We sell grippers and end-of-arm tooling from a catalogue to foundries and robot integrators. They ask for a pneumatic two-jaw gripper that takes the hot casting out of a 650 to 800 ton die-casting machine by its biscuit, the round slug left by the shot sleeve.

1. Take biscuits of 85 to 95 mm diameter, 20 mm thick or more. Grip within the first 10 mm behind the jaws' front. Open jaws must leave 4 mm all round.
2. Carry 10 kg at 4 m/s², with the casting's centre of mass up to 150 mm from the biscuit's axis.
3. Work on filtered air at 6 bar and withstand 9 bar. The robot's arm carries the valves, including those that hold the grip if air fails. Its hoses end in G3/8 fittings.
4. Survive biscuits at 450 °C, flash and release-agent spray.
5. Stay within 250 mm wide with jaws open, 350 mm high, 120 mm deep and 11 kg.
6. Bolt to our arms from behind: four M10 on a 40 mm square, with two 8 mm dowels 40 mm apart on its centre line.
7. Tell the robot "open" and "casting held" at 24 V, through M8 three-pin plugs. A missed casting must never read as held.
8. Need care no more than once a week. Worn gripping surfaces must change on the robot, with hand tools, in ten minutes.
9. Cost at most 1,500 euros to make, at 150 a year.

We have CNC turning and milling, sheet-metal work, welding and an assembly bench. Regular suppliers cover castings, forgings, heat treatment, grinding, plating, plastics, rubber and standard pneumatics.

## Design

**What the casting asks of the jaws**

The casting pulls with 10 kg × (9.81 + 4) m/s² = 138 N. Its centre of mass may lie 150 mm off the biscuit's axis, so it also twists with 21 N m. The twist governs.

Two contacts a finger, 30° above and below the centre line, centre a round biscuit. With a finger force F and friction of 0.25, the four contacts resist F × 0.577 × biscuit radius. A 95 mm biscuit needs 760 N a finger, an 85 mm one 840 N. The pull alone, with a safety of two, needs only 480 N.

**Swinging jaws, closed by a pull**

| Choice | Option | Result |
|---|---|---|
| Jaw motion | Two slides | Parallel grip, but long slideways lie open to flash. Rejected |
| | **Two swinging fingers** | Round pins and bushes only |
| Drive | Plate with slanted slots | Even force, about 2,721 × 25 / (2 × 22) = 1.5 kN before friction, but it slides under full load and needs hardened tracks. Rejected |
| | **Toggle links** | Force rises as the jaws close; fingers and links turn on plain pins |
| Crosshead | Below the tails, pushing to close | Its pins would come level with the cylinder's face when open. Rod end and eye need 22 mm above that, so the housing grows by 22 mm. Rejected |
| | **Above the tails, pulling to close** | Uses the room between the tails, and the stronger outward stroke frees the jaws |

**From the cylinder to the biscuit**

A bought compact cylinder, 80 mm bore and 25 mm stroke with a 25 mm rod, pulls π/4 × (80² − 25²) × 0.6 = 2,721 N at 6 bar. Each 47.5 mm link takes half and pushes a tail whose pin is 57 mm below the pivot. The grip centre is nominally 87.5 mm above it. I take off a fifth for friction.

| Biscuit | Link angle | Link force × lever | Centre above pivots | Grip a finger | Twist held |
|---|---|---|---|---|---|
| 85 mm | 25.5° | 3.16 kN × 51.3 mm | 87 mm | 1.49 kN | 37 N m |
| 95 mm | 34.4° | 2.41 kN × 48.8 mm | 91 mm | 1.03 kN | 28 N m |

A 63 mm cylinder with a 20 mm rod pulls 1,682 N. On 95 mm it would hold 17 N m, below the 21 needed, so the bore stays at 80.

Fingers open 11° and close 3.6° past upright. Empty, the teeth stop on a 76.6 mm circle, with the links still 14° short of dead centre. An 85 mm biscuit leaves about 9 mm of stroke for wear and bite. The cylinder's bumpers end both strokes; when open, the crosshead stays 2.5 mm below the bridge.

The proof case is 9 bar on something barely larger than that 76.6 mm circle. Each link then carries 2,041 N / sin 13.9° = 8.5 kN, and each finger grips with about 5.4 kN before friction. A link bush sees 8,500 / (14 × 12) = 51 MPa against its rated 140.

**Fingers and teeth at the hot end**

Each finger is a fork over the housing's front wall. Its rear cheek runs on down the slot as the tail. The narrowest part of the shank is 20 mm thick and about 60 mm deep; the upper tooth bends it with 175 N m, which gives 43 MPa. When stuck jaws are freed at 9 bar, the rear cheek carries 520 N m past the 25 mm bore for its pivot bush, at about 96 MPa. Heat therefore chooses steel here, not strength: aluminium beside a 450 °C biscuit would lose its temper.

Four separate teeth take the contact. They are tempered at 480 °C, so the biscuit does not soften them, and keep 47 HRC. The edge lies 7 mm behind the finger's front, to reach a thin biscuit. Five notches, 1 mm deep and 3 mm apart, break it into points. A plain edge would lie along the way the casting twists and hold by friction alone: 28 N m on 95 mm, where a safety of two asks for 41. Grip force presses a tooth into its pocket, so one M8 screw from behind is enough; it is loaded most when a stuck biscuit pulls at the tooth, with up to 3.4 kN.

**Pivots, rails and housing**

Freeing stuck jaws at 9 bar, with 4,524 N from the full piston, loads a pivot most: 9.2 kN from the tail plus 6.0 kN from the teeth. A 20 mm pin runs through both cheeks and the front wall, and ends in the rear one. The front wall takes 13.7 kN of this, or 13,700 / (20 × 20) = 34 MPa, which aluminium bears: 6061-T6 yields at about 275 MPa. The housing holds about 0.8 dm³ of metal: 2.2 kg in aluminium, 6.4 kg in steel. Steel would break the mass limit by itself.

If one jaw touches first, almost all the pull may go through one link. On 85 mm that pushes the crosshead sideways with 2,721 / tan 25.5° = 5.7 kN. The link's line crosses the rod's axis 78 mm above the rod's bush, so the rod alone would see about 290 MPa. Two bronze rails in the walls take most of it instead, at about 31 MPa on average and more at their upper ends; 9 bar adds half as much again. The one link then carries 9.5 kN, about 56 MPa on its bush.

**Materials and processes at 150 a year**

The cost aim rules out a cylinder of our own, and pre-hardened steel saves hardening and regrinding the large steel pieces. Patterns or dies save little where nearly every face locates something.

| Piece | Material | Process | What it asks |
|---|---|---|---|
| Housing | 6061-T6 | Milled, anodised | Pivots bored in line before the slot is cut |
| Bridge | 6061-T6 | Milled, anodised | Reached from front and rear |
| Centring ring | 6061-T6 | Turned | Plain round section |
| Guides | Oil-filled sintered bronze | Milled | Constant dovetail section |
| Fingers, crosshead | 42CrMo4, 30 HRC | Milled, blackened | Cutter access to forks |
| Links | 42CrMo4, 30 HRC | Laser-cut, faced, reamed | Flat outline, both eyes in one set-up |
| Teeth | O1 tool steel, 47 HRC | Milled, hardened, seat ground | Flat seat |
| Pivot and link pins | 16MnCr5, case-hardened | Turned, ground | Round journals |
| Pivot bushes | Phosphor bronze | Turned | Bore and seat in one chucking |
| Side covers | Stainless 304 | Laser-cut | Flat |

Cylinder, dry link bushes, screws, plugs, nipples, switches and clips are bought.

**Air and signals**

Both G3/8 ports are on the cylinder's left; the upper one closes the jaws. Valves and hoses stay on the arm. Two magnetic switches sit in the cylinder's side grooves. Their leads run up inside the grooves to M8 plugs clipped under the flange. Empty jaws carry the magnet past the "held" switch, which the robot reads half a second after closing, so a missed casting reads as no part, as does a broken lead. Flash could still stop empty jaws at that switch, so a sprung feeler that the biscuit presses must confirm the casting through its own M8 plug. The robot must find it free before each grip and still pressed once the arm has drawn clear of the die; its life in heat and spray has to be tested. Its place, its reach to a biscuit only 20 mm thick, and the shielding of its spring and switch from heat and flash have still to be worked out.

**Assembly and service**

1. With the flange up, slide in the guides, lay in the centring ring and bolt on the cylinder.
2. Pin the links to the crosshead, slide it along the rails and screw it to the rod.
3. Hang each finger, push in its pivot pin, then press in the tail's pin through the rear wall.
4. Fit lock screws, nipples, plugs and keepers, then bridge, teeth, covers and switches.

The pivots are greased through nipples at the rear; link bushes and guides need none. Four screws change all the teeth.

**Check against the brief**

| Target | Verdict |
|---|---|
| Biscuits 85 to 95 mm, 4 mm clear | Met: 5 mm clear at 95, if the robot aims 91 mm above the pivots |
| Grip within 10 mm of the jaws' front | Met: edge at 7 mm, which also lands on a biscuit 20 mm thick; the keeper screws, low at the pivots, stand 6 mm ahead of the jaws |
| 10 kg at 4 m/s² | Met by calculation for the pull alone, at a friction of 0.25: 1.03 kN a finger against 480 N |
| Centre of mass 150 mm off | Not met yet: 28 against 21 N m, at an assumed friction and short of a safety of two; 14 N m in the weaker direction |
| 6 bar, 9 at most; G3/8 | Ports met; 9 bar proof to be tested |
| 450 °C, flash, spray | To be tested |
| 250 × 350 × 120 mm | Met without the feeler: 211 × 314 × 106 mm; its place must keep within the limits |
| 11 kg | 9.7 kg estimated, feeler not included; to be weighed with it |
| Arm pattern | Met: four M10 on a 40 mm square, two 8 mm dowel holes 40 mm apart on its centre line |
| Signals and plugs | Not met until the feeler is added; without it, right only if empty jaws close fully and the robot reads "held" half a second after closing, with the switch set for the biscuit in use |
| Weekly care | Planned greasing interval; to be tested |
| Teeth in ten minutes | To be timed: four screws, set in thread locker |
| 1,500 euros | Not costed; served by the bought cylinder and pre-hardened steel. Needs suppliers' prices and our machining times before release |

A casting that overhangs along the biscuit's axis has only about half the twist capacity until the edges bite. So has one carried with that axis upright: 14 N m on 95 mm, against 21, and it could fall. For a safety of two, the teeth's bite must do the work of a friction of 0.37 about the biscuit's axis, and of 0.73 in the weaker direction, instead of the 0.25 assumed. The model below has no feeler yet; I release it only with the feeler, and once tests show that the notched teeth hold hot biscuits in every direction at twice the load, 276 N at 150 mm. If the bite falls short about the biscuit's axis, the jaws need a larger cylinder; if in the weaker direction, a rest for the biscuit's end face.

One trade-off I accept: grip falls as biscuits grow.

Still open:

- The pivots have no seals and depend on grease. If flash or spray gets in between greasings, seals must be added.
- Between 85 and 95 mm the piston stops 6.5 mm apart, but the "held" switch answers over only 6 mm, so it must be moved for each size. A sensor with a longer range has to replace it, or the feeler take over its signal.
- The rails' load in a one-sided grip at 9 bar is the first thing to test. The pressure at their upper ends has to be worked out before that, and may call for longer rails or solid bronze.

design.py (build123d, millimetres) builds the pieces and their assembly, and ends with product, the parts list, where each made piece names the folder of its shop programs. Its other words: bodies: what moves as one, the first standing still; joins: how the copies of a body hold; joints: a tree, each at 0 in the pose drawn; flexible: thin and springy; stops: copies that meet at the end of a range; loops: pins that close a linkage; cables: drawn only; order: each copy with the way it comes from, and how far; show: about six seconds of the product at work; stands: false if it is held, hung or bolted down; mounted: what a wall, door or bench holds; part_of: the larger machine; carries: the load of its use; yearly: how many are made in a year; spec: the ratings, loads, sizes and flows of such a product; drives: what moves each axis; tools: tool points with their payload. Part 1 of 2:

FILE: design.py
"""Pneumatic two-jaw biscuit gripper for the extraction robot of a 650 to 800 ton die-casting cell.

A compact cylinder draws a crosshead down along two bronze guides. Two toggle links spread the fingers' tails,
and four hardened teeth close on the biscuit. Each finger is a fork over the front wall; its rear cheek is the tail.
"""
from math import acos, asin, atan2, cos, degrees, hypot, pi, radians, sin, sqrt, tan

from build123d import *


def cosd(angle):
    return cos(radians(angle))


def sind(angle):
    return sin(radians(angle))


def tand(angle):
    return tan(radians(angle))


# ---- Fits, edges and threads
RUNNING = 0.04  # off a pin that turns in a bush
PIVOT_PRESS, LINK_PRESS, PIN_PRESS = 0.06, 0.04, 0.03  # onto a bush and onto a link pin's seat
PIVOT_CLOSES = 0.05  # by which a bush's bore closes to size when it is pressed in
EDGE, LEAD_IN, SMALL_EDGE = 1, 0.5, 0.3
M2, M5, M6, M8, M10 = 2, 5, 6, 8, 10
M5_CLEAR, M8_CLEAR, M8_CLOSE, M5_TAPPED = 5.5, 9, 8.4, 12  # ISO 273

# ---- Cylinder: bought, double-acting, with magnet
BARREL, BARREL_FLATS, BARREL_L, BOLT_SQUARE = 98, 90, 78.5, 77
LOBE_ROOT, LOBE_FLANK = 26.5, 22
GROOVE_X, GROOVE_MOUTH, LINE_X, LINE_W = 24, 3, 13, 0.6
BOSS_X = 55
BORE, STROKE, BAR, MOST_BAR = 80, 25, 6, 9
BOLT_L, BOLT_HOLE, BOLT_SEAT_D, BOLT_SEAT = 80, 11, 17.5, 13
GROOVE_D, GROOVE_DEPTH, BOSS_W = 4.2, 3, 26
PORT_D, PORT_PITCH, PORT_DEPTH, PORT_Z = 16.66, 1.337, 11, (12.5, 62.5)  # G3/8, ISO 228
DUCT_D, DUCT_Z = 5, (10.5, 59.5)
BARREL_FLOOR, RELIEF_D, SLIDING = 8, 70, 0.4
PISTON_L, BUMPER, BUMPER_D = 21, 1, (34, 50)
CAP_D, CAP_Z, CAP_TOP = 82, 63, 73
CLIP_D, CLIP_T, CLIP_W, CLIP_GAP = 85.5, 2.5, 6, 16  # DIN 472
ROD_D, ROD_OUT, ROD_FLATS, ROD_FLAT_L = 25, 10, 22, 6
ROD_THREAD, ROD_PITCH, ROD_TAPPED, ROD_STUB = 16, 2, 21, 16  # the catalogue's female rod end, M16
INSERT_L, INSERT_SUNK, INSERT_SLOT = 18, 0.5, 1.6  # reduces it to M8
# grooves and seats, each with its diameter, from and to
PISTON_RELIEF, PISTON_SEAL, PISTON_MAGNET, WEAR_BAND = (RELIEF_D, 0, 3), (73.2, 4.5, 9.8), (70, 11, 14), (76, 15.5, 19.5)
CAP_SEAL, ROD_BUSH, ROD_SEAL = (78, 66, 69.4), (28, 57, 65), (32, 66, 71.5)
PISTON_CORD, CAP_CORD, ROD_CORD = 4, 2.5, 4

# ---- Housing: heights from the flange's underside
HOUSING_H, FLANGE_T, FLANGE_DEPTH, FLANGE_W = 109, 20, 98, 157
SIDE_SLOPE, HEEL_H, HEEL_SLOPE, HEEL_R = 6, 13, 65, 20
WALL, SLOT, LEDGE_R, PAD_W = 20, 22, 5, 65
PIVOT_X, PIVOT_H, PIVOT_D = 62.5, 91.5, 20
TIE_X, TIE_SEAT_D = 21.5, 15
TIE_SEAT, TIE_L, TIE_TAPPED = 9, 50, 21
SHOULDER_R, CORNER_R, REAR_BLEND = 20, 6.5, 2
WINDOW_L, RECESS_H = 50, 3.5
PIVOT_SEAT, KNOCK_OUT_D = 14, 16  # in the rear wall
ACCESS_THREAD, ACCESS_PITCH, ACCESS_L, ACCESS_HEAD_D, ACCESS_HEAD = 16, 1.5, 12, 21, 3  # DIN 908 plugs behind the tails' pins
ACCESS_SEAT_D, ACCESS_SHORT = 22, 0.2  # each plug is sunk until it all but reaches the slot, and shuts its pin in
ADAPTER_H, ADAPTER_SQUARE, ADAPTER_TAPPED, DOWEL_D, DOWEL_DEPTH = 55, 40, 18, 8, 12  # four M10 and two ISO 2338 dowels of the robot's arm
WALL_Y = SLOT / 2 + WALL
FLANGE_Y = FLANGE_DEPTH / 2
ACCESS_SEAT = WALL - ACCESS_L - ACCESS_SHORT

# ---- Centring ring: half in the flange, half in the cylinder's mouth
RING_BORE, RING_FLOAT = 28, 0.2
RING_Z = CAP_TOP + CLIP_T
RING_T = BARREL_L + RECESS_H - RING_FLOAT - RING_Z

# ---- Guides: dovetailed into both walls, their rails keep the side load of a one-sided grip off the piston rod
GUIDE_W, GUIDE_BACK, GUIDE_SLOPE, GUIDE_R, GUIDE_TOP = 26, 24, 15, 8.5, 72
RAIL_W, RAIL_Y, RAIL_L, GUIDE_LEG = 8, 6.9, 34.5, 13.5  # the rail, and the leg that clears the rod
GUIDE_FIT, GUIDE_FLOAT, GUIDE_PLAY = 0.04, 0.1, 0.1  # a side in the wall, over the ring's recess, across the rail
GUIDE_L = GUIDE_TOP - RECESS_H - GUIDE_FLOAT

# ---- Bridge
BRIDGE_PLATE, BRIDGE_H, BRIDGE_PLAY, BRIDGE_FIT = 8, 23.5, 0.2, 0.06  # its foot leaves the crosshead room for a long stroke
NOTCH_W, NOTCH_H = 26, 9  # over the crosshead's screw
BRIDGE_T = SLOT - BRIDGE_FIT

# ---- Side covers
SHEET_T, COVER_L, COVER_SCREW_IN = 1.5, 58, 7
COVER_R, COVER_SCREW_Y, COVER_SCREW_L, COVER_TAPPED = 2, 24, 10, 10

# ---- Finger: from its pivot, outward and up
CHEEK, FORK, REAR_CHEEK, CROTCH = 19, 22, 20, 25
ROOT_IN, ROOT_DOWN, BACK_X, SHANK = 22, 21.5, 22.5, 20
BACK_DOWN, TOE_OUT, TOE_DOWN, TOE_X, HEEL_DOWN = 4, 19, 16.5, 11.5, 16
GRIP_H, GRIP_D, TOOTH_ANGLE, POCKET = 87.5, 86, 30, 3
HEAD_T, TIP_OVER, TIP_DEPTH, TAPER = 18, 16, 32, 20
KEEPER_R, KEEPER_ANGLE, KEEPER_D, BUSH_D = 18.5, 17, 30, 25
KEEPER_T, KEEPER_HOLE, KEEPER_SCREW_L = 1.5, 8.4, 16
POCKET_PLAY, POCKET_R = 0.1, 3.5
TOOTH_SCREW_GRIP, TOOTH_SCREW_L, TOOTH_SEAT_D = 9, 20, 14
TAIL, EYE_R, TAIL_FORK_SLOPE = 57, 12, 40
EAR_GAP, EYE_ROOM = 12.3, 0.5  # the forks of tail and crosshead
BUSH_FLANGE_D, BUSH_SUNK, END_PLAY, PIN_FLOAT = 32, 0.2, 0.3, 0.5
FINGER_REAR = REAR_CHEEK / 2
FINGER_FRONT = FINGER_REAR - REAR_CHEEK - FORK - CHEEK
FORK_FRONT, FORK_REAR = FINGER_FRONT + CHEEK, -FINGER_REAR
EAR = (REAR_CHEEK - EAR_GAP) / 2
BUSH_L, BUSH_FLANGE = CHEEK - BUSH_SUNK, (FORK - WALL - END_PLAY) / 2
KEEPER_AT = (KEEPER_R * sind(KEEPER_ANGLE), KEEPER_R * cosd(KEEPER_ANGLE))

# ---- Pivot pin: locked in the rear wall by a set screw on its flat, and greased from behind
PIN_FLAT, PIN_FLAT_L, LOCK_Y, LOCK_SCREW_L = 8.5, 11, 19, 8
GREASE_WAY, GREASE_HOLE, GREASE_GROOVE, GREASE_GROOVE_DEPTH = 70, 3, 3, 0.5
NIPPLE_TAPPED, NIPPLE_THREAD_L, NIPPLE_HEX, NIPPLE_H, NIPPLE_BALL = 9, 5.5, 9, 9.5, 6.5  # DIN 71412 A, M8
PIN_FRONT = FINGER_FRONT + PIN_FLOAT
PIVOT_PIN_L = SLOT / 2 + PIVOT_SEAT - PIN_FRONT
GREASE_AT = [y - PIN_FRONT for y in (FORK_FRONT - BUSH_L / 2, FORK_REAR + BUSH_L / 2)]

# ---- Tooth
TOOTH_W, TOOTH_L, BEVEL_L = 20, 27, 7
TOOTH_DEPTH, TOOTH_LAND, BEVEL_ANGLE, RELIEF_ANGLE, TOOTH_R = 30, 0.5, 45, 20, 4
TOOTH_TAPPED, TOOTH_DRILLED, M8_CORE, DRILL_POINT = 14, 18, 6.8, 140
BITES, BITE_PITCH, BITE_DEPTH, BITE_ANGLE = 5, 3, 1, 60  # the notches in its edge
TOOTH_Y = FINGER_FRONT + TOOTH_DEPTH / 2
TOOTH_EDGE = -TOOTH_DEPTH / 2 + BEVEL_L * tand(BEVEL_ANGLE)
SEAT = GRIP_D / 2 + TOOTH_L  # from the grip centre to a pocket's floor
JAW_FACE = SEAT - POCKET

# ---- Toggle
LINK_L, LINK_PIN_D, LINK_RUNNING = 47.5, 14, 0.03  # the pins are f7
LINK_BUSH_D, LINK_BUSH_L, LINK_FLANGE_D, LINK_FLANGE = 16, 12, 22, 1  # ISO 3547
PIN_SEAT_D, PIN_PROUD = 12, 0.3  # pressed into the front ear, up to the shoulder
CROSS_X, CROSS_STEM, CROSS_RAKE, CROSS_SCREW_L = 20, 36, 25, 65
RAIL_ROOM, FORK_CUTTER = 0.2, 80
LINK_T = LINK_BUSH_L - LINK_FLANGE
CROSS_T, CROSS_H = REAR_CHEEK, CROSS_STEM + EYE_R
CROSS_FORK_X = CROSS_X - EYE_R - EYE_ROOM + FORK_CUTTER / 2

# ---- Switches, in the cylinder's side grooves, and their plugs under the flange
SWITCH_D, SWITCH_L, SWITCH_RIB, SWITCH_PROUD = 4, 20, 2.8, 0.5
SWITCH_SCREW_AT, SWITCH_SCREW_L, SWITCH_SCREW_TIP = -7, 5, 1.2
SWITCH_PAST = 1.5  # a switch answers 3 to each side of the magnet; that for open jaws is set so far past the stroke's end
PLUG_D, PLUG_BODY, PLUG_THREAD_L = 10, 24, 8  # M8 x 1, IEC 61076-2-104
LEAD_D, LEAD_BEND = 2.6, 8
P_CLIP_X, P_CLIP_W, P_CLIP_T, P_CLIP_REACH, P_CLIP_HOLE = 56, 10, 0.5, 12, 5.3
SWITCH_X = BARREL_FLATS / 2 - GROOVE_DEPTH
PLUG_X, PLUG_Z = SWITCH_X + LEAD_BEND, BARREL_L - P_CLIP_T - PLUG_D / 2

# ---- The linkage with the fingers upright
PIVOT_Z = BARREL_L + PIVOT_H
TOP_Z = BARREL_L + HOUSING_H
GRIP_Z = PIVOT_Z + GRIP_H
TAIL_Z = PIVOT_Z - TAIL
LINK_ANGLE = degrees(acos((PIVOT_X - CROSS_X) / LINK_L))
CROSS_Z = TAIL_Z + LINK_L * sind(LINK_ANGLE)
ROD_Z = CROSS_Z - CROSS_STEM
CLOSING = ROD_Z - BARREL_L - ROD_OUT
OPENING = STROKE - CLOSING
PISTON_Z = BARREL_FLOOR + BUMPER + CLOSING
ROD_L = ROD_Z - PISTON_Z
SWITCH_Z = [PISTON_Z + sum(PISTON_MAGNET[1:]) / 2 + travel for travel in (OPENING + SWITCH_PAST, 0)]  # jaws open, biscuit held


def swing(travel):
    """Degrees by which a finger opens, and by which its link steepens, when the piston rises by travel."""
    across, up = PIVOT_X - CROSS_X, PIVOT_Z - CROSS_Z - travel
    span, slope = hypot(across, up), degrees(atan2(up, across))
    at_pivot = degrees(acos((TAIL**2 + span**2 - LINK_L**2) / (2 * TAIL * span)))
    at_crosshead = degrees(acos((LINK_L**2 + span**2 - TAIL**2) / (2 * LINK_L * span)))
    return 90 - slope - at_pivot, at_crosshead - slope - LINK_ANGLE


# ---- Outlines: corners (u, v) or (u, v, radius), anticlockwise
def side_x(height):
    """The housing's sloping side."""
    return FLANGE_W / 2 + (height - FLANGE_T) * tand(SIDE_SLOPE)


def on_jaw(out, across, row):
    """A point of the right finger, out from the grip centre along the upper (1) or lower (-1) tooth and across it, away from the shank."""
    return (out * cosd(TOOTH_ANGLE) - across * sind(TOOTH_ANGLE) - PIVOT_X, GRIP_H + row * (out * sind(TOOTH_ANGLE) + across * cosd(TOOTH_ANGLE)))


def jaw_at(out, x, row):
    """Where the face that lies out from the grip centre crosses the finger's x."""
    return on_jaw(out, (out * cosd(TOOTH_ANGLE) - PIVOT_X - x) / sind(TOOTH_ANGLE), row)


def flank_angle(x, down):
    """The lean of the tail's flank, from a corner of the cheek to the eye."""
    return degrees(atan2(x, TAIL - down) - asin(EYE_R / hypot(x, TAIL - down)))


def both_sides(half):
    return half + [(-u, *rest) for u, *rest in half[::-1]]


def dovetail(start, fit):
    """The rear guide's section from y = start to its back, made smaller by fit."""
    flank = lambda y: GUIDE_W / 2 + (y - SLOT / 2) * tand(GUIDE_SLOPE) - fit / cosd(GUIDE_SLOPE)
    return both_sides([(flank(start), start), (flank(GUIDE_BACK - fit), GUIDE_BACK - fit, GUIDE_R - fit)])


HOUSING_OUTLINE = both_sides([(side_x(HEEL_H) - HEEL_H / tand(HEEL_SLOPE), 0, HEEL_R), (side_x(HEEL_H), HEEL_H), (side_x(HOUSING_H), HOUSING_H, SHOULDER_R)])
GUIDE_SEATS = [(way * x, way * y, *rest) for way in (1, -1) for x, y, *rest in dovetail(SLOT / 2, 0)]
GUIDE_OUTLINE = dovetail(RAIL_Y, GUIDE_FIT)
RAIL_OUTLINE = both_sides([(RAIL_W / 2, GUIDE_L - RAIL_L), (RAIL_W / 2, GUIDE_L - 2 * EDGE), (RAIL_W / 2 - EDGE, GUIDE_L)])
BRIDGE_OUTLINE = both_sides([(NOTCH_W / 2, NOTCH_H - BRIDGE_H, CORNER_R), (NOTCH_W / 2, -BRIDGE_H), ((PAD_W - BRIDGE_PLAY) / 2, -BRIDGE_H), ((PAD_W - BRIDGE_PLAY) / 2, 0)])
CROSS_FLANK = CROSS_X + EYE_R / cosd(CROSS_RAKE)
CROSS_OUTLINE = both_sides([(CROSS_FLANK - CROSS_STEM * tand(CROSS_RAKE), 0), (CROSS_FLANK + EYE_R * tand(CROSS_RAKE), CROSS_H, EYE_R)])
RAIL_GROOVE = both_sides([((RAIL_W + GUIDE_PLAY) / 2 + 1.5 * EDGE, -EDGE), ((RAIL_W + GUIDE_PLAY) / 2, 2 * EDGE), ((RAIL_W + GUIDE_PLAY) / 2, CROSS_H + EDGE)])
FLANK_OUT, FLANK_IN = flank_angle(TOE_OUT, TOE_DOWN), flank_angle(ROOT_IN, HEEL_DOWN)
TAIL_POINT = (EYE_R / cosd(FLANK_OUT) + EYE_R / cosd(FLANK_IN)) / (tand(FLANK_OUT) + tand(FLANK_IN))
FINGER_OUTLINE = [
    (EYE_R / cosd(FLANK_OUT) - TAIL_POINT * tand(FLANK_OUT), -TAIL - TAIL_POINT, EYE_R),
    (TOE_OUT, -TOE_DOWN),
    (BACK_X, -BACK_DOWN),
    jaw_at(JAW_FACE + HEAD_T, BACK_X, 1),
    on_jaw(JAW_FACE + HEAD_T, TIP_OVER, 1),
    on_jaw(JAW_FACE, TIP_OVER, 1),
    jaw_at(JAW_FACE, BACK_X - SHANK, 1),
    jaw_at(JAW_FACE, BACK_X - SHANK, -1),
    jaw_at(JAW_FACE, -ROOT_IN, -1),
    (-ROOT_IN, -HEEL_DOWN),
]
FINGER_H = FINGER_OUTLINE[4][1]
CHEEK_END = [(-ROOT_IN, -HEEL_DOWN), (-ROOT_IN + ROOT_DOWN - HEEL_DOWN, -ROOT_DOWN), (TOE_X, -ROOT_DOWN), (TOE_OUT, -TOE_DOWN)]
TAPER_LINE = [(FINGER_REAR, FINGER_H - (FINGER_REAR - FINGER_FRONT - TIP_DEPTH) / tand(TAPER)), (FINGER_FRONT + TIP_DEPTH, FINGER_H)]
WALL_FORK = [(FORK_REAR, -ROOT_DOWN - LEAD_IN), (FORK_REAR, CROTCH), (FORK_FRONT, CROTCH), (FORK_FRONT, LEAD_IN - ROOT_DOWN), (FORK_FRONT - 2 * LEAD_IN, -ROOT_DOWN - LEAD_IN)]
TAIL_END = -TAIL - EYE_R
TAIL_MOUTH = both_sides([(EAR_GAP / 2 + 2 * LEAD_IN, TAIL_END - LEAD_IN), (EAR_GAP / 2, TAIL_END + LEAD_IN)])
POCKET_X = (TOOTH_W + POCKET_PLAY) / 2
POCKET_OUTLINE = both_sides([(POCKET_X, -TOOTH_DEPTH), (POCKET_X, TOOTH_DEPTH / 2, POCKET_R)])
TOOTH_OUTLINE = [(-TOOTH_W / 2, -TOOTH_DEPTH / 2), (TOOTH_W / 2, -TOOTH_DEPTH / 2), (TOOTH_W / 2, TOOTH_DEPTH / 2, TOOTH_R), (-TOOTH_W / 2, TOOTH_DEPTH / 2, TOOTH_R)]
COVER_HOLES = [(y, along) for y in (-COVER_SCREW_Y, COVER_SCREW_Y) for along in (COVER_SCREW_IN, COVER_L - COVER_SCREW_IN)]
CYLINDER_BOLTS = [(i * BOLT_SQUARE / 2, j * BOLT_SQUARE / 2) for i, j in ((-1, -1), (1, -1), (1, 1), (-1, 1))]
ADAPTER_HOLES = [(i * ADAPTER_SQUARE / 2, ADAPTER_H + j * ADAPTER_SQUARE / 2) for i, j in ((-1, -1), (1, -1), (1, 1), (-1, 1))]
ADAPTER_DOWELS = [(0, ADAPTER_H + j * ADAPTER_SQUARE / 2) for j in (-1, 1)]
ACCESS_HOLES = [(x, PIVOT_H - TAIL) for x in (-PIVOT_X, PIVOT_X)]
LOCK_HOLES = [(x, LOCK_Y) for x in (-PIVOT_X, PIVOT_X)]
P_CLIP_HOLES = [(x, GROOVE_X + P_CLIP_REACH) for x in (-P_CLIP_X, P_CLIP_X)]
BUMPER_AT = [Location(), Pos(0, 0, PISTON_L) * Rot(180, 0, 0)]
ON_FLOOR = (Align.CENTER, Align.CENTER, Align.MIN)
HANGING = (Align.CENTER, Align.CENTER, Align.MAX)
TO_REAR, TO_FRONT = Rot(-90, 0, 0), Rot(90, 0, 0)
FAR = 200


def profile(corners, plane=Plane.XY):
    """A sketch through corners, rounded where they have a radius."""
    with BuildSketch(plane) as sketch:
        with BuildLine():
            Polyline(*[corner[:2] for corner in corners], close=True)
        make_face()
        for u, v, radius in (corner for corner in corners if len(corner) == 3):
            fillet(sketch.vertices().sort_by_distance((u, v, 0))[0], radius)
    return sketch.sketch


def front(y):
    """The plane of x and z at y, facing the front."""
    return Plane.XZ.offset(-y)


def side_plane(hand):
    """The housing's right (1) or left (-1) side, from the cover's lower edge: v runs up the slope."""
    return Plane((hand * side_x(HEEL_H), 0, HEEL_H), x_dir=(0, hand, 0), z_dir=(hand * cosd(SIDE_SLOPE), 0, -sind(SIDE_SLOPE)))


def jaw_plane(out, row, hand=1):
    """Across a tooth's axis, out from the grip centre and facing it, in the finger's frame; v runs rearward."""
    x, z = on_jaw(out, 0, row)
    inward = Vector(-hand * cosd(TOOTH_ANGLE), 0, -row * sind(TOOTH_ANGLE))
    return Plane((hand * x, TOOTH_Y, z), x_dir=Vector(0, 1, 0).cross(inward), z_dir=inward)


def bored(d, depth, lead_in=LEAD_IN):
    """The room of a flat-bottomed bore with its lead-in, from z = 0 downward."""
    with BuildPart() as room:
        revolve(profile([(0, 0), (0, -depth), (d / 2, -depth), (d / 2, -lead_in), (d / 2 + lead_in, 0)], Plane.XZ), Axis.Z)
    return room.part


def drilled(d, depth):
    """The room of a drilled hole with its point, from z = 0 downward."""
    with BuildPart() as room:
        revolve(profile([(0, 0), (0, -depth), (d / 2, d / 2 / tand(DRILL_POINT / 2) - depth), (d / 2, 0)], Plane.XZ), Axis.Z)
    return room.part


def pin_holes():
    """The room of a link pin's holes in a fork's rear and front ear, from the rear face downward."""
    with BuildPart() as room:
        add(bored(LINK_PIN_D, EAR, SMALL_EDGE))
        with Locations((0, 0, -EAR - EAR_GAP)):
            add(bored(PIN_SEAT_D, EAR, SMALL_EDGE))
    return room.part


# ---- Made pieces
def make_housing():
    with BuildPart() as housing:
        extrude(profile(HOUSING_OUTLINE, Plane.XZ), FLANGE_Y, both=True)
        # the ledge in front of the wall
        extrude(profile([(-FAR, FLANGE_T), (-WALL_Y, FLANGE_T, LEDGE_R), (-WALL_Y, FAR), (-FAR, FAR)], Plane.YZ), FAR, both=True, mode=Mode.SUBTRACT)
        chamfer(housing.faces().sort_by(Axis.Y)[0].edges(), EDGE)
        # the rear ledge, on each side of the adapter's pad
        with BuildPart(mode=Mode.PRIVATE) as step:
            extrude(profile([(PAD_W / 2, FLANGE_T, CORNER_R), (FAR, FLANGE_T), (FAR, FAR), (PAD_W / 2, FAR)], front(WALL_Y)), FAR, dir=(0, 1, 0))
            fillet(step.faces().sort_by(Axis.Y)[0].edges(), REAR_BLEND)
            mirror(about=Plane.YZ)
        add(step.part, mode=Mode.SUBTRACT)
        # the slot, with lead-ins for the linkage and the fingers' forks
        mouth = both_sides([(SLOT / 2, FLANGE_T), (SLOT / 2, HOUSING_H - LEAD_IN), (SLOT / 2 + 2 * LEAD_IN, HOUSING_H + LEAD_IN)])
        extrude(profile(mouth, Plane.YZ), FAR, both=True, mode=Mode.SUBTRACT)
        extrude(profile([(-WALL_Y - EDGE, HOUSING_H - 2 * EDGE), (-WALL_Y + 2 * EDGE, HOUSING_H + EDGE), (-WALL_Y - EDGE, HOUSING_H + EDGE)], Plane.YZ), FAR, both=True, mode=Mode.SUBTRACT)
        with Locations((0, 0, HOUSING_H)):  # the bridge's seat
            Box(PAD_W, FAR, BRIDGE_PLATE, align=(Align.CENTER, Align.MIN, Align.MAX), mode=Mode.SUBTRACT)
        # the way of the crosshead, the seats of its guides, and that of the centring ring
        with BuildSketch():
            RectangleRounded(WINDOW_L, SLOT, CORNER_R)
        extrude(amount=FLANGE_T, mode=Mode.SUBTRACT)
        extrude(profile(GUIDE_SEATS), GUIDE_TOP, mode=Mode.SUBTRACT)
        add(bored(CAP_D, RECESS_H), rotation=(180, 0, 0), mode=Mode.SUBTRACT)
        with Locations(*CYLINDER_BOLTS):
            Cylinder(M10 / 2, FLANGE_T + CORNER_R, align=ON_FLOOR, mode=Mode.SUBTRACT)
        with Locations(*P_CLIP_HOLES):
            Cylinder(M5 / 2, M5_TAPPED, align=ON_FLOOR, mode=Mode.SUBTRACT)
        # the pivots, through the front wall and into the rear one, and their set screws
        with Locations(front(-WALL_Y)), Locations((-PIVOT_X, PIVOT_H), (PIVOT_X, PIVOT_H)):
            add(bored(PIVOT_D, WALL + SLOT + PIVOT_SEAT), mode=Mode.SUBTRACT)
            Hole(KNOCK_OUT_D / 2)
        with Locations((0, 0, HOUSING_H)), Locations(*LOCK_HOLES):
            Hole(M6 / 2, HOUSING_H - PIVOT_H)
        # the screws that tie both walls to the bridge
        with Locations(front(-WALL_Y)), Locations((-TIE_X, PIVOT_H), (TIE_X, PIVOT_H)):
            CounterBoreHole(M8_CLEAR / 2, TIE_SEAT_D / 2, TIE_SEAT, WALL + 1)
            Hole(M8 / 2, WALL + SLOT + TIE_TAPPED)
        # the ways in for the tails' pins, with their plugs' seats; the adapter's holes
        with Locations(front(WALL_Y)), Locations(*ACCESS_HOLES), Locations(Rot(180, 0, 0)):
            CounterBoreHole(ACCESS_THREAD / 2, ACCESS_SEAT_D / 2, ACCESS_SEAT, WALL)
        with Locations(front(FLANGE_Y) * Rot(0, 180, 0)):
            with Locations(*ADAPTER_HOLES):
                Hole(M10 / 2, ADAPTER_TAPPED)
            with Locations(*ADAPTER_DOWELS):
                add(bored(DOWEL_D, DOWEL_DEPTH), mode=Mode.SUBTRACT)
        with Locations(side_plane(-1), side_plane(1)), Locations(*COVER_HOLES):
            Hole(M5 / 2, COVER_TAPPED)
    return housing.part


def make_centring_ring():
    """Centres the cylinder under the housing, and shuts the guides in."""
    with BuildPart() as ring:
        Cylinder((CAP_D - RUNNING) / 2, RING_T, align=ON_FLOOR)
        Hole(RING_BORE / 2)
        chamfer(ring.edges().filter_by(GeomType.CIRCLE), LEAD_IN)
    return ring.part


def make_guide():
    """The crosshead's groove slides on its rail. Origin: level with its foot, on the cylinder's axis."""
    with BuildPart() as guide:
        extrude(profile(GUIDE_OUTLINE), GUIDE_L)
        chamfer(guide.faces().sort_by(Axis.Z)[-1].edges(), LEAD_IN)
        with BuildSketch(front(SLOT / 2)):
            Rectangle(FAR, FAR)
            add(profile(RAIL_OUTLINE), mode=Mode.SUBTRACT)
        extrude(amount=SLOT / 2, mode=Mode.SUBTRACT)
        with Locations((0, GUIDE_LEG, 0)):
            Box(FAR, FAR, GUIDE_L - RAIL_L, align=(Align.CENTER, Align.MAX, Align.MIN), mode=Mode.SUBTRACT)
    return guide.part


def make_bridge():
    """Spaces the walls and closes the slot. Origin: on its top, over the cylinder's axis."""
    with BuildPart() as bridge:
        extrude(profile(BRIDGE_OUTLINE, Plane.XZ), BRIDGE_T / 2, both=True)
        for face in bridge.faces().filter_by(Plane.XY).group_by(Axis.Z)[0]:
            chamfer(face.edges().filter_by(Axis.X), LEAD_IN)
        Box(PAD_W - BRIDGE_PLAY, FLANGE_Y, BRIDGE_PLATE, align=(Align.CENTER, Align.MIN, Align.MAX))
        with Locations(front(-SLOT / 2)), Locations((-TIE_X, PIVOT_H - HOUSING_H), (TIE_X, PIVOT_H - HOUSING_H)):
            Hole(M8_CLOSE / 2)
    return bridge.part


def make_right_finger():
    """Origin: on the pivot's axis, in the middle of the slot."""
    with BuildPart() as finger:
        extrude(profile(FINGER_OUTLINE, front(FINGER_REAR)), FINGER_REAR - FINGER_FRONT, dir=(0, -1, 0))
        # the front cheek ends under the pivot; the rear one goes on as the tail
        below = [(-FAR, CHEEK_END[0][1]), *CHEEK_END, (FAR, CHEEK_END[-1][1]), (FAR, -FAR), (-FAR, -FAR)]
        extrude(profile(below, front(FORK_REAR)), FAR, dir=(0, -1, 0), mode=Mode.SUBTRACT)
        # the fork over the wall, the fork for the link, and the taper of the back
        extrude(profile(WALL_FORK, Plane.YZ), FAR, both=True, mode=Mode.SUBTRACT)
        with Locations(Pos(0, 0, -TAIL) * Rot(0, TAIL_FORK_SLOPE, 0) * Pos(0, 0, EYE_R + EYE_ROOM)):
            Box(FAR, EAR_GAP, FAR, align=HANGING, mode=Mode.SUBTRACT)
        extrude(profile(TAIL_MOUTH, Plane.YZ), FAR, both=True, mode=Mode.SUBTRACT)
        extrude(profile([*TAPER_LINE, (TAPER_LINE[1][0], FAR), (FAR, FAR), (FAR, TAPER_LINE[0][1])], Plane.YZ), FAR, both=True, mode=Mode.SUBTRACT)
        # bush seats, led in from the fork; the link pin's holes; the keeper's thread
        with Locations(front(FORK_REAR), front(FORK_FRONT) * Rot(180, 0, 0)):
            add(bored(BUSH_D, REAR_CHEEK), mode=Mode.SUBTRACT)
        with Locations(Pos(0, FINGER_REAR, -TAIL) * TO_REAR):
            add(pin_holes(), mode=Mode.SUBTRACT)
        with Locations(front(FINGER_FRONT)), Locations(KEEPER_AT):
            Hole(M8 / 2, CHEEK)
        # a pocket for each tooth, open to the front, and its screw from behind
        for row in (1, -1):
            extrude(profile(POCKET_OUTLINE, jaw_plane(SEAT, row)), POCKET + 1, dir=jaw_plane(SEAT, row).z_dir, mode=Mode.SUBTRACT)
            with Locations(jaw_plane(SEAT, row)):
                Hole(M8_CLEAR / 2, TOOTH_SCREW_GRIP)
            with Locations(jaw_plane(SEAT + TOOTH_SCREW_GRIP, row)):
                Cylinder(TOOTH_SEAT_D / 2, 2 * SHANK, align=HANGING, mode=Mode.SUBTRACT)
    return finger.part


def make_left_finger():
    with BuildPart() as finger:
        add(make_right_finger())
        mirror(about=Plane.YZ, mode=Mode.REPLACE)
    return finger.part


def make_tooth():
    """Its edge lies near the front, so that it reaches a thin biscuit, and is notched against the casting's twist. Origin: the middle of its seat; z toward the edge."""
    rear = TOOTH_DEPTH / 2
    side = [(-rear, 0), (rear, 0), (rear, TOOTH_L - (rear - TOOTH_EDGE - TOOTH_LAND) * tand(RELIEF_ANGLE)), (TOOTH_EDGE + TOOTH_LAND, TOOTH_L), (TOOTH_EDGE, TOOTH_L), (-rear, TOOTH_L - BEVEL_L)]
    hole = [(0, 0), (M8 / 2, 0), (M8 / 2, TOOTH_TAPPED - EDGE), (M8_CORE / 2, TOOTH_TAPPED), (M8_CORE / 2, TOOTH_DRILLED - M8_CORE / 2 / tand(DRILL_POINT / 2)), (0, TOOTH_DRILLED)]
    with BuildPart() as tooth:
        extrude(profile(TOOTH_OUTLINE), TOOTH_L)
        extrude(profile(side, Plane.YZ), TOOTH_W, both=True, mode=Mode.INTERSECT)
        chamfer(tooth.faces().sort_by(Axis.Z)[0].edges(), SMALL_EDGE)
        revolve(profile(hole, Plane.XZ), Axis.Z, mode=Mode.SUBTRACT)
        half = (BITE_DEPTH + EDGE) * tand(BITE_ANGLE / 2)
        for x in [(i - (BITES - 1) / 2) * BITE_PITCH for i in range(BITES)]:
            extrude(profile([(x, TOOTH_L - BITE_DEPTH), (x + half, TOOTH_L + EDGE), (x - half, TOOTH_L + EDGE)], Plane.XZ), TOOTH_DEPTH, both=True, mode=Mode.SUBTRACT)
    return tooth.part


def make_pivot_pin():
    """Origin: on its front end. The flat and the grease holes face -y."""
    with BuildPart() as pin:
        Cylinder((PIVOT_D - RUNNING) / 2, PIVOT_PIN_L, align=ON_FLOOR)
        chamfer(pin.edges().filter_by(GeomType.CIRCLE), LEAD_IN)
        with Locations((0, -PIN_FLAT, PIVOT_PIN_L)):
            Box(PIVOT_D, PIVOT_D, PIN_FLAT_L, align=(Align.CENTER, Align.MAX, Align.MAX), mode=Mode.SUBTRACT)
        with Locations((0, 0, PIVOT_PIN_L)):
            Hole(M8 / 2, NIPPLE_TAPPED)
            add(drilled(M8_CORE, GREASE_WAY), mode=Mode.SUBTRACT)
        with Locations(Plane.XZ), Locations(*[(0, z) for z in GREASE_AT]):
            Cylinder(GREASE_HOLE / 2, PIVOT_D, align=ON_FLOOR, mode=Mode.SUBTRACT)
    return pin.part


def make_pivot_bush():
    """Its flange is the finger's thrust washer; a groove leads the grease round the pin. Origin: under the flange."""
    with BuildPart() as bush:
        Cylinder((BUSH_D + PIVOT_PRESS) / 2, BUSH_L, align=ON_FLOOR)
        Cylinder(BUSH_FLANGE_D / 2, BUSH_FLANGE, align=HANGING)
        Hole((PIVOT_D + PIVOT_CLOSES) / 2)
        ends = bush.edges().filter_by(GeomType.CIRCLE).group_by(Axis.Z)
        chamfer(ends[0] + ends[-1], SMALL_EDGE)
        with Locations((0, 0, BUSH_L / 2)):
            Cylinder(PIVOT_D / 2 + GREASE_GROOVE_DEPTH, GREASE_GROOVE, mode=Mode.SUBTRACT)
    return bush.part


def make_crosshead():
    """Its grooves run on both rails. Origin: on the rod's end."""
    with BuildPart() as crosshead:
        extrude(profile(CROSS_OUTLINE, Plane.XZ), CROSS_T / 2, both=True)
        with Locations(Plane.XZ), Locations((CROSS_FORK_X, CROSS_STEM)):
            Cylinder(FORK_CUTTER / 2, EAR_GAP, mode=Mode.SUBTRACT)
        tip = CROSS_X + EYE_R
        extrude(profile([(tip - LEAD_IN, -EAR_GAP / 2), (tip + LEAD_IN, -EAR_GAP / 2 - 2 * LEAD_IN), (tip + LEAD_IN, EAR_GAP / 2 + 2 * LEAD_IN), (tip - LEAD_IN, EAR_GAP / 2)]), FAR, both=True, mode=Mode.SUBTRACT)
        with Locations(Pos(CROSS_X, CROSS_T / 2, CROSS_STEM) * TO_REAR):
            add(pin_holes(), mode=Mode.SUBTRACT)
        split(bisect_by=Plane.YZ)
        mirror(about=Plane.YZ)
        for way in (-1, 1):
            extrude(profile(RAIL_GROOVE, front(way * (RAIL_Y - RAIL_ROOM))), CROSS_T, dir=(0, way, 0), mode=Mode.SUBTRACT)
        Hole(M8_CLEAR / 2)
    return crosshead.part


def make_link():
    """Origin: in the crosshead's eye, on the face that the bushes' flanges lie on."""
    with BuildPart() as link:
        with BuildSketch(), Locations((LINK_L / 2, 0)):
            SlotCenterToCenter(LINK_L, 2 * EYE_R)
        extrude(amount=-LINK_T)
        with Locations((0, 0), (LINK_L, 0)):
            add(bored(LINK_BUSH_D, LINK_T, EDGE), mode=Mode.SUBTRACT)
    return link.part


def make_link_pin():
    """Its seat is pressed into the fork's front ear, so that only the bush turns. Origin: on the shoulder, z toward the seat."""
    with BuildPart() as pin:
        Cylinder((PIN_SEAT_D + PIN_PRESS) / 2, EAR + PIN_PROUD, align=ON_FLOOR)
        Cylinder((LINK_PIN_D - LINK_RUNNING) / 2, EAR_GAP + EAR + PIN_PROUD, align=HANGING)
        ends = pin.edges().filter_by(GeomType.CIRCLE).group_by(Axis.Z)
        chamfer(ends[0] + ends[-1] + ends[1].sort_by(SortBy.RADIUS)[-1:], SMALL_EDGE)
    return pin.part


def make_side_cover():
    with BuildPart() as cover:
        with BuildSketch():
            RectangleRounded(2 * WALL_Y, COVER_L, COVER_R, align=(Align.CENTER, Align.MIN))
            with Locations(*COVER_HOLES):
                Circle(M5_CLEAR / 2, mode=Mode.SUBTRACT)
        extrude(amount=SHEET_T)
    return cover.part


# ---- The cylinder, as bought
def make_ring(inner, outer, low, high):
    with BuildPart() as ring:
        with BuildSketch(Plane.XY.offset(low)):
            Circle(outer / 2)
            Circle(inner / 2, mode=Mode.SUBTRACT)
        extrude(amount=high - low)
    return ring.part


def make_cylinder_barrel():
    flat, edge, lobe_r = BARREL_FLATS / 2, BARREL / 2, (BARREL - BOLT_SQUARE) / 2
    crest = LOBE_ROOT + (edge - flat) / tand(LOBE_FLANK)
    with BuildPart() as barrel:
        with BuildSketch():
            Rectangle(BARREL_FLATS, BARREL_FLATS)
            with PolarLocations(0, 4):
                add(profile([(LOBE_ROOT, LOBE_ROOT), (flat, LOBE_ROOT), (edge, crest, lobe_r), (edge, edge, lobe_r - 1), (crest, edge, lobe_r), (LOBE_ROOT, flat)]))
            with PolarLocations(flat, 4):
                with Locations((0, -GROOVE_X), (0, GROOVE_X)):
                    Rectangle(2 * GROOVE_DEPTH, GROOVE_MOUTH, mode=Mode.SUBTRACT)
                    with Locations((-GROOVE_DEPTH, 0)):
                        Circle(GROOVE_D / 2, mode=Mode.SUBTRACT)
            with PolarLocations(flat, 3, start_angle=-90, angular_range=270), Locations((0, -LINE_X), (0, LINE_X)):
                Rectangle(LINE_W, LINE_W, rotation=45, mode=Mode.SUBTRACT)
            Rectangle(BOSS_X, BOSS_W, align=(Align.MAX, Align.CENTER))
        extrude(amount=BARREL_L)
        with Locations((0, 0, BARREL_L)):
            CounterBoreHole(BORE / 2, CAP_D / 2, BARREL_L - CAP_Z, BARREL_L - BARREL_FLOOR)
        add(make_ring(BORE, CLIP_D, CAP_TOP, CAP_TOP + CLIP_T), mode=Mode.SUBTRACT)
        with Locations(Plane.XY.offset(BARREL_L), Plane.YX), Locations(*CYLINDER_BOLTS):
            CounterBoreHole(BOLT_HOLE / 2, BOLT_SEAT_D / 2, BOLT_SEAT)
        with Locations(Plane((-BOSS_X, 0, 0), x_dir=(0, 0, 1), z_dir=(-1, 0, 0))):
            with Locations(*[(z, 0) for z in PORT_Z]):
                Hole(PORT_D / 2, PORT_DEPTH)
            with Locations(*[(z, 0) for z in DUCT_Z]):
                Hole(DUCT_D / 2, BOSS_X - RELIEF_D / 2)
    return barrel.part


def make_rod_cover():
    nose = BARREL_FLOOR + 2 * BUMPER + PISTON_L + STROKE
    section = [((ROD_D + SLIDING) / 2, nose), (RELIEF_D / 2, nose), (RELIEF_D / 2, CAP_Z), (CAP_D / 2, CAP_Z), (CAP_D / 2, CAP_TOP), ((ROD_D + SLIDING) / 2, CAP_TOP)]
    with BuildPart() as cover:
        revolve(profile(section, Plane.XZ), Axis.Z)
        for groove in ((CAP_SEAL[0], CAP_D, *CAP_SEAL[1:]), (ROD_D, *ROD_BUSH), (ROD_D, *ROD_SEAL)):
            add(make_ring(*groove), mode=Mode.SUBTRACT)
    return cover.part


def make_cover_circlip():
    with BuildPart() as clip:
        add(make_ring(CLIP_D - 2 * CLIP_W, CLIP_D, CAP_TOP, CAP_TOP + CLIP_T))
        with Locations((0, CLIP_D / 2, CAP_TOP)):
            Box(CLIP_GAP, 3 * CLIP_W, 3 * CLIP_T, mode=Mode.SUBTRACT)
    return clip.part


def make_seal(groove, cord, way):
    """A seal before it is squeezed, lying on its groove's floor; way is 1 if it presses outward, -1 if inward."""
    floor, low, high = groove
    with BuildPart() as seal, Locations((0, 0, (low + high) / 2)):
        Torus((floor + way * cord) / 2, cord / 2)
    return seal.part


def make_cover_seal():
    return make_seal(CAP_SEAL, CAP_CORD, 1)


def make_rod_seal():
    return make_seal(ROD_SEAL, ROD_CORD, -1)


def make_piston_seal():
    return make_seal(PISTON_SEAL, PISTON_CORD, 1)


def make_rod_bush():
    return make_ring(ROD_D + RUNNING, *ROD_BUSH)


def make_piston_magnet():
    return make_ring(PISTON_MAGNET[0], BORE - 2 * SLIDING, *PISTON_MAGNET[1:])


def make_wear_band():
    return make_ring(WEAR_BAND[0], BORE - 2 * RUNNING, *WEAR_BAND[1:])


def make_bumper():
    """Its dovetail foot sits in the piston's face, at z = 0."""
    inner, outer = BUMPER_D[0] / 2, BUMPER_D[1] / 2
    with BuildPart() as bumper:
        revolve(profile([(inner, -BUMPER), (outer, -BUMPER), (outer, 0), (outer + 2 * BUMPER, 2 * BUMPER), (inner - 2 * BUMPER, 2 * BUMPER), (inner, 0)], Plane.XZ), Axis.Z)
    return bumper.part


def make_piston():
    with BuildPart() as piston:
        add(make_ring(ROD_STUB, BORE - SLIDING, 0, PISTON_L))
        for groove_d, low, high in (PISTON_RELIEF, PISTON_SEAL, PISTON_MAGNET, WEAR_BAND):
            add(make_ring(groove_d, BORE, low, high), mode=Mode.SUBTRACT)
        with Locations(*BUMPER_AT):
            add(make_bumper(), mode=Mode.SUBTRACT)
    return piston.part


def make_piston_rod():
    with BuildPart() as rod:
        Cylinder(ROD_STUB / 2, PISTON_L, align=ON_FLOOR)
        with Locations((0, 0, ROD_L)):
            Cylinder(ROD_D / 2, ROD_L - PISTON_L, align=HANGING)
            Hole(ROD_THREAD / 2, ROD_TAPPED)
            with GridLocations(ROD_FLATS + ROD_D, 0, 2, 1):
                Box(ROD_D, ROD_D, ROD_FLAT_L, align=HANGING, mode=Mode.SUBTRACT)
    return rod.part


# ---- Standard parts
def make_cap_screw(d, length, head_d, key):
    """ISO 4762."""
    with BuildPart() as screw:
        Cylinder(head_d / 2, d, align=ON_FLOOR)
        chamfer(screw.edges().sort_by(Axis.Z)[-1], d / 10)
        Cylinder(d / 2, length, align=HANGING)
        chamfer(screw.edges().sort_by(Axis.Z)[0], 0.6)
        with BuildSketch(Plane.XY.offset(d)):
            RegularPolygon(key / 2, 6, major_radius=False)
        extrude(amount=-0.55 * d, mode=Mode.SUBTRACT)
    return screw.part


def make_button_screw(d, length, head_d, head_h, key):
    """ISO 7380."""
    with BuildPart() as screw:
        with BuildSketch(Plane.XZ):
            with BuildLine():
                Polyline((0.62 * key, head_h), (0, head_h), (0, -length), (d / 2 - 0.6, -length), (d / 2, 0.6 - length), (d / 2, 0), (head_d / 2, 0), (head_d / 2, 0.15 * head_h))
                RadiusArc((0.62 * key, head_h), (head_d / 2, 0.15 * head_h), 0.55 * head_d)
            make_face()
        revolve(axis=Axis.Z)
        with BuildSketch(Plane.XY.offset(head_h)):
            RegularPolygon(key / 2, 6, major_radius=False)
        extrude(amount=-0.6 * head_h, mode=Mode.SUBTRACT)
    return screw.part


def make_keeper_washer():
    with BuildPart() as washer:
        add(make_ring(KEEPER_HOLE, KEEPER_D, 0, KEEPER_T))
        fillet(washer.faces().sort_by(Axis.Z)[-1].outer_wire().edges(), LEAD_IN)
    return washer.part


def make_set_screw(d, length, tip_d, key):
    """ISO 4026."""
    with BuildPart() as screw:
        Cylinder(d / 2, length, align=HANGING)
        chamfer(screw.edges().sort_by(Axis.Z)[0], (d - tip_d) / 2)
        with BuildSketch():
            RegularPolygon(key / 2, 6, major_radius=False)
        extrude(amount=-0.55 * d, mode=Mode.SUBTRACT)
    return screw.part


def make_link_bush():
    """ISO 3547, with flange, as fitted. Origin: under the flange."""
    with BuildPart() as bush:
        Cylinder((LINK_BUSH_D + LINK_PRESS) / 2, LINK_T, align=HANGING)
        chamfer(bush.edges().sort_by(Axis.Z)[0], SMALL_EDGE)
        Cylinder(LINK_FLANGE_D / 2, LINK_FLANGE, align=ON_FLOOR)
        Hole(LINK_PIN_D / 2)
        chamfer(bush.faces().sort_by(Axis.Z)[-1].inner_wires()[0].edges(), LEAD_IN)
    return bush.part


def make_rod_insert():
    """Origin: on its slotted end."""
    with BuildPart() as insert:
        add(make_ring(M8, ROD_THREAD, -INSERT_L, 0))
        Box(FAR, INSERT_SLOT, INSERT_SLOT, align=HANGING, mode=Mode.SUBTRACT)
    return insert.part


def make_access_plug():
    """DIN 908."""
    with BuildPart() as plug:
        Cylinder(ACCESS_HEAD_D / 2, ACCESS_HEAD, align=ON_FLOOR)
        Cylinder(ACCESS_THREAD / 2, ACCESS_L, align=HANGING)
        ends = plug.edges().filter_by(GeomType.CIRCLE).sort_by(Axis.Z)
        chamfer([ends[0], ends[-1]], LEAD_IN)
        with BuildSketch(Plane.XY.offset(ACCESS_HEAD)):
            RegularPolygon(8 / 2, 6, major_radius=False)
        extrude(amount=-7.5, mode=Mode.SUBTRACT)
    return plug.part


def make_grease_nipple():
    """DIN 71412 A. Origin: under its hexagon."""
    with BuildPart() as nipple:
        Cylinder(M8 / 2, NIPPLE_THREAD_L, align=HANGING)
        with BuildSketch():
            RegularPolygon(NIPPLE_HEX / 2, 6, major_radius=False)
        extrude(amount=3)
        Cylinder(4.5 / 2, NIPPLE_H, align=ON_FLOOR)
        with Locations((0, 0, NIPPLE_H - 2)):
            Sphere(NIPPLE_BALL / 2, arc_size1=-35, arc_size2=35)
    return nipple.part


def make_switch():
    """Lies along z in a round groove; its lead leaves from the upper end."""
    with BuildPart() as switch:
        with BuildSketch():
            Circle(SWITCH_D / 2)
            Rectangle(SWITCH_RIB, GROOVE_DEPTH + SWITCH_PROUD, align=(Align.CENTER, Align.MIN))
        extrude(amount=SWITCH_L / 2, both=True)
        with Locations(Plane.XZ), Locations((0, SWITCH_SCREW_AT)):
            Hole(M2 / 2)
    return switch.part


def make_plug():
    """Moulded onto the switch's lead, which enters at the origin. The uneven places of its three pins key it."""
    length = PLUG_BODY + PLUG_THREAD_L
    with BuildPart() as plug:
        Cylinder(PLUG_D / 2, PLUG_BODY, align=ON_FLOOR)
        chamfer(plug.edges().filter_by(GeomType.CIRCLE), EDGE)
        Cylinder(M8 / 2, length, align=ON_FLOOR)
        with Locations((0, 0, length)):
            Hole(5.6 / 2, 6)
        with Locations((0, 0, length - 6)), Locations((-1.7, 0), (1.7, 0), (0, 1.7)):
            Cylinder(1 / 2, 5, align=ON_FLOOR)
    return plug.part


def make_plug_clip():
    """A P-clip along x, with both its tabs toward +y. Origin: on the face that it hangs from, over the plug."""
    with BuildPart() as clip:
        with BuildSketch(Plane.YZ):
            Rectangle(P_CLIP_REACH + P_CLIP_W / 2, 2 * P_CLIP_T, align=(Align.MIN, Align.MAX))
            with Locations((0, -P_CLIP_T - PLUG_D / 2)):
                Circle(PLUG_D / 2 + P_CLIP_T)
                Circle(PLUG_D / 2, mode=Mode.SUBTRACT)
        extrude(amount=P_CLIP_W / 2, both=True)
        with Locations((0, P_CLIP_REACH)):
            Hole(P_CLIP_HOLE / 2)
    return clip.part

# ---- Places; the left side is the first of each pair
HANDS = (-1, 1)
HOUSING_AT, PISTON_AT = Pos(0, 0, BARREL_L), Pos(0, 0, PISTON_Z)
PIVOT_AT = {hand: Pos(hand * PIVOT_X, 0, PIVOT_Z) for hand in HANDS}
EYES = [(hand * x, z) for hand in HANDS for x, z in ((CROSS_X, CROSS_Z), (PIVOT_X, TAIL_Z))]
JAWS = [(hand, row) for hand in HANDS for row in (1, -1)]
COVER_AT = [HOUSING_AT * side_plane(hand).location for hand in HANDS]
KEEPER_PLACES = [PIVOT_AT[hand] * Pos(hand * KEEPER_AT[0], FINGER_FRONT, KEEPER_AT[1]) * TO_FRONT for hand in HANDS]
SWITCH_AT = [Pos(hand * SWITCH_X, GROOVE_X, z) * Rot(0, 0, -hand * 90) for hand, z in zip(HANDS, SWITCH_Z)]

if __name__ == "__main__":
    guide, tooth, pivot_pin, pivot_bush = make_guide(), make_tooth(), make_pivot_pin(), make_pivot_bush()
    link, link_bush, link_pin, access_plug = make_link(), make_link_bush(), make_link_pin(), make_access_plug()
    side_cover, keeper_washer, bumper = make_side_cover(), make_keeper_washer(), make_bumper()
    switch, plug, plug_clip, nipple = make_switch(), make_plug(), make_plug_clip(), make_grease_nipple()
    switch_screw, lock_screw = make_set_screw(M2, SWITCH_SCREW_L, SWITCH_SCREW_TIP, 0.9), make_set_screw(M6, LOCK_SCREW_L, 4.8, 3)
    cylinder_screw, tie_screw, tooth_screw = make_cap_screw(M10, BOLT_L, 16, 8), make_cap_screw(M8, TIE_L, 13, 6), make_cap_screw(M8, TOOTH_SCREW_L, 13, 6)
    keeper_screw, cover_screw = make_button_screw(M8, KEEPER_SCREW_L, 14, 4.4, 5), make_button_screw(M5, COVER_SCREW_L, 9.5, 2.75, 3)
    assembly = Compound(children=[
        HOUSING_AT * make_housing(),  # Housing-1
        *[HOUSING_AT * Pos(0, 0, GUIDE_TOP - GUIDE_L) * Rot(0, 0, turn) * guide for turn in (180, 0)],  # Guide
        Pos(0, 0, RING_Z) * make_centring_ring(),  # Centring ring-1
        Pos(0, 0, TOP_Z) * make_bridge(),  # Bridge-1
        *[Pos(hand * TIE_X, TIE_SEAT - WALL_Y, PIVOT_Z) * TO_FRONT * tie_screw for hand in HANDS],  # Bridge screw
        *[place * side_cover for place in COVER_AT],  # Side cover
        *[place * Pos(*hole, SHEET_T) * cover_screw for place in COVER_AT for hole in COVER_HOLES],  # Cover screw
        Location() * make_cylinder_barrel(),  # Cylinder barrel-1
        Location() * make_rod_cover(),  # Rod cover-1
        Location() * make_cover_circlip(),  # Cover circlip-1
        Location() * make_cover_seal(),  # Cover seal-1
        Location() * make_rod_bush(),  # Rod bush-1
        Location() * make_rod_seal(),  # Rod seal-1
        PISTON_AT * make_piston(),  # Piston-1
        PISTON_AT * make_piston_rod(),  # Piston rod-1
        PISTON_AT * make_piston_seal(),  # Piston seal-1
        PISTON_AT * make_piston_magnet(),  # Piston magnet-1
        PISTON_AT * make_wear_band(),  # Wear band-1
        *[PISTON_AT * place * bumper for place in BUMPER_AT],  # Bumper
        *[Pos(x, y, BOLT_SEAT) * Rot(180, 0, 0) * cylinder_screw for x, y in CYLINDER_BOLTS],  # Cylinder screw
        Pos(0, 0, ROD_Z - INSERT_SUNK) * make_rod_insert(),  # Rod insert-1
        Pos(0, 0, ROD_Z) * make_crosshead(),  # Crosshead-1
        Pos(0, 0, ROD_Z + CROSS_H) * make_cap_screw(M8, CROSS_SCREW_L, 13, 6),  # Crosshead screw-1
        *[Pos(hand * CROSS_X, LINK_BUSH_L / 2 - LINK_FLANGE, CROSS_Z) * TO_REAR * Rot(0, 0, 90 - hand * (90 - LINK_ANGLE)) * link for hand in HANDS],  # Link
        *[Pos(x, LINK_BUSH_L / 2 - LINK_FLANGE, z) * TO_REAR * link_bush for x, z in EYES],  # Link bush
        *[Pos(x, -EAR_GAP / 2, z) * TO_FRONT * link_pin for x, z in EYES],  # Link pin
        *[HOUSING_AT * Pos(x, WALL_Y - ACCESS_SEAT, h) * TO_REAR * access_plug for x, h in ACCESS_HOLES],  # Access plug
        PIVOT_AT[-1] * make_left_finger(),  # Left finger-1
        PIVOT_AT[1] * make_right_finger(),  # Right finger-1
        *[PIVOT_AT[hand] * Pos(0, y, 0) * way * pivot_bush for hand in HANDS for y, way in ((FORK_FRONT, TO_FRONT), (FORK_REAR, TO_REAR))],  # Pivot bush
        *[PIVOT_AT[hand] * Pos(0, PIN_FRONT, 0) * TO_REAR * pivot_pin for hand in HANDS],  # Pivot pin
        *[PIVOT_AT[hand] * Pos(0, LOCK_Y, PIN_FLAT + LOCK_SCREW_L) * lock_screw for hand in HANDS],  # Lock screw
        *[PIVOT_AT[hand] * Pos(0, PIN_FRONT + PIVOT_PIN_L, 0) * TO_REAR * nipple for hand in HANDS],  # Grease nipple
        *[place * keeper_washer for place in KEEPER_PLACES],  # Keeper washer
        *[place * Pos(0, 0, KEEPER_T) * keeper_screw for place in KEEPER_PLACES],  # Keeper screw
        *[PIVOT_AT[hand] * jaw_plane(SEAT, row, hand).location * tooth for hand, row in JAWS],  # Tooth
        *[PIVOT_AT[hand] * jaw_plane(SEAT + TOOTH_SCREW_GRIP, row, hand).location * Rot(180, 0, 0) * tooth_screw for hand, row in JAWS],  # Tooth screw
        *[place * switch for place in SWITCH_AT],  # Switch
        *[place * Pos(0, SWITCH_SCREW_L - sqrt(GROOVE_D**2 - SWITCH_SCREW_TIP**2) / 2, SWITCH_SCREW_AT) * TO_REAR * switch_screw for place in SWITCH_AT],  # Switch screw
        *[Pos(hand * PLUG_X, GROOVE_X, PLUG_Z) * Rot(0, hand * 90, 0) * plug for hand in HANDS],  # Plug
        *[HOUSING_AT * Pos(hand * P_CLIP_X, GROOVE_X, 0) * plug_clip for hand in HANDS],  # Plug clip
        *[HOUSING_AT * Pos(x, y, -2 * P_CLIP_T) * Rot(180, 0, 0) * cover_screw for x, y in P_CLIP_HOLES],  # Clip screw
    ])


def copies(piece, *numbers):
    return [f"{piece}-{number}" for number in numbers]


def thread(male, d, pitch, start, end):
    return {"male": male, "d": d, "pitch": pitch, "from": list(start), "to": list(end)}


def cylinder_part(material, finish, grams, **more):
    return {"bought": f"compact air cylinder {BORE} x {STROKE}, double-acting, female rod end M{ROD_THREAD}, {MOST_BAR} bar, with magnet and FKM seals", "material": material, "finish": finish, "grams": grams, **more}


def link_steps(name, number):
    """A link gets its two bushes, up to their flanges."""
    return {"group": name, "steps": [
        {"put": copies("Link", number)},
        {"put": copies("Link bush", 2 * number - 1, 2 * number), "from": [0, 1, 0], "travel": 20},
    ]}


def finger_steps(name, finger, number):
    """A finger gets its bushes from inside the fork, drawn in by a bolt."""
    return {"group": name, "steps": [
        {"put": [finger]},
        {"put": copies("Pivot bush", 2 * number - 1), "path": [[0, CHEEK + 1, 0], [0, 0, -90]]},
        {"put": copies("Pivot bush", 2 * number), "path": [[0, -CHEEK - 0.7, 0], [0, 0, -90]]},
    ]}


def hanging_steps(name, number):
    """One arm holds a finger over the wall and the link's end, the other pushes its pins in; the tail's on a shim behind the front ear."""
    return [
        {"put": [f"@{name}"], "from": [0, 0, 1], "travel": 100},
        {"put": copies("Pivot pin", number), "from": [0, -1, 0], "travel": 85},
        {"put": copies("Link pin", 2 * number), "from": [0, 1, 0], "travel": 65},
    ]


def plug_steps(name, number, hand):
    return {"group": name, "steps": [
        {"put": copies("Plug", number)},
        {"put": copies("Plug clip", number), "from": [hand, 0, 0], "travel": 40},
    ]}


def lead(hand, z):
    """A switch's lead: up inside its groove, and out through the groove's mouth to its plug."""
    return {"d": LEAD_D, "finish": "grey rubber", "through": [
        ["frame", [hand * SWITCH_X, GROOVE_X, z + SWITCH_L / 2], [0, 0, 1]],
        ["frame", [hand * SWITCH_X, GROOVE_X, PLUG_Z - LEAD_BEND], [0, 0, 1]],
        ["frame", [hand * PLUG_X, GROOVE_X, PLUG_Z], [hand, 0, 0]],
    ]}


PISTON_PARTS = ["Piston rod-1", "Piston-1", "Piston seal-1", "Piston magnet-1", "Wear band-1", "Bumper-1", "Bumper-2"]
BARREL_PARTS = ["Cylinder barrel-1", "Rod cover-1", "Cover circlip-1", "Cover seal-1", "Rod bush-1", "Rod seal-1"]
(FINGER_OPEN, LINK_OPEN), (FINGER_SHUT, LINK_SHUT) = swing(OPENING), swing(-CLOSING)
PULL = round(pi / 4 * (BORE**2 - ROD_D**2) * BAR / 10)  # closes the jaws; the full piston, 3016 N, opens them
MOST_PULL = round(PULL * MOST_BAR / BAR)
MOST_GRIP = MOST_PULL / 2 / tand(LINK_ANGLE + LINK_SHUT) * TAIL / GRIP_H  # a finger, just short of shut, without friction
PAYLOAD, LEAST_GRIP = 10, 550  # kg, and the newtons a finger that hold them at 4 m/s2
GRIP_CENTRE = [0, TOOTH_Y + TOOTH_EDGE, GRIP_Z]

product = {
    "name": "Pneumatic two-jaw biscuit gripper",
    "yearly": 150,
    "part_of": "die-casting extraction robot",
    "stands": False,
    "mounted": ["Housing-1"],  # its rear pad is bolted to the robot's arm
    "pieces": {
        "Housing": {"folder": "housing", "material": "aluminium 6061-T6", "finish": "aluminium"},
        "Centring ring": {"folder": "centring_ring", "material": "aluminium 6061-T6", "finish": "aluminium"},
        "Guide": {"folder": "guide", "material": "sintered bronze", "finish": "bronze"},  # oil-filled bearing plate
        "Bridge": {"folder": "bridge", "material": "aluminium 6061-T6", "finish": "aluminium"},
        "Left finger": {"folder": "left_finger", "material": "alloy steel 42CrMo4", "finish": "blackened steel"},
        "Right finger": {"folder": "right_finger", "material": "alloy steel 42CrMo4", "finish": "blackened steel"},
        "Tooth": {"folder": "tooth", "material": "tool steel O1", "finish": "blackened steel"},
        "Pivot pin": {"folder": "pivot_pin", "material": "case-hardening steel 16MnCr5", "finish": "steel"},
        "Pivot bush": {"folder": "pivot_bush", "material": "phosphor bronze", "finish": "bronze"},
        "Crosshead": {"folder": "crosshead", "material": "alloy steel 42CrMo4", "finish": "blackened steel"},
        "Link": {"folder": "link", "material": "alloy steel 42CrMo4", "finish": "blackened steel"},
        "Link pin": {"folder": "link_pin", "material": "case-hardening steel 16MnCr5", "finish": "steel"},
        "Side cover": {"folder": "side_cover", "material": "stainless steel 304", "finish": "stainless steel"},
        "Cylinder barrel": cylinder_part("aluminium 6063-T6", "aluminium", 730, threads=[thread(False, PORT_D, PORT_PITCH, (-BOSS_X, 0, z), (PORT_DEPTH - BOSS_X, 0, z)) for z in PORT_Z]),
        "Rod cover": cylinder_part("aluminium A380", "aluminium", 180),
        "Cover circlip": cylinder_part("spring steel", "blackened steel", 28),
        "Cover seal": cylinder_part("rubber FKM", "brown rubber", 3),
        "Rod bush": cylinder_part("sintered bronze", "bronze", 8),
        "Rod seal": cylinder_part("rubber FKM", "brown rubber", 4),
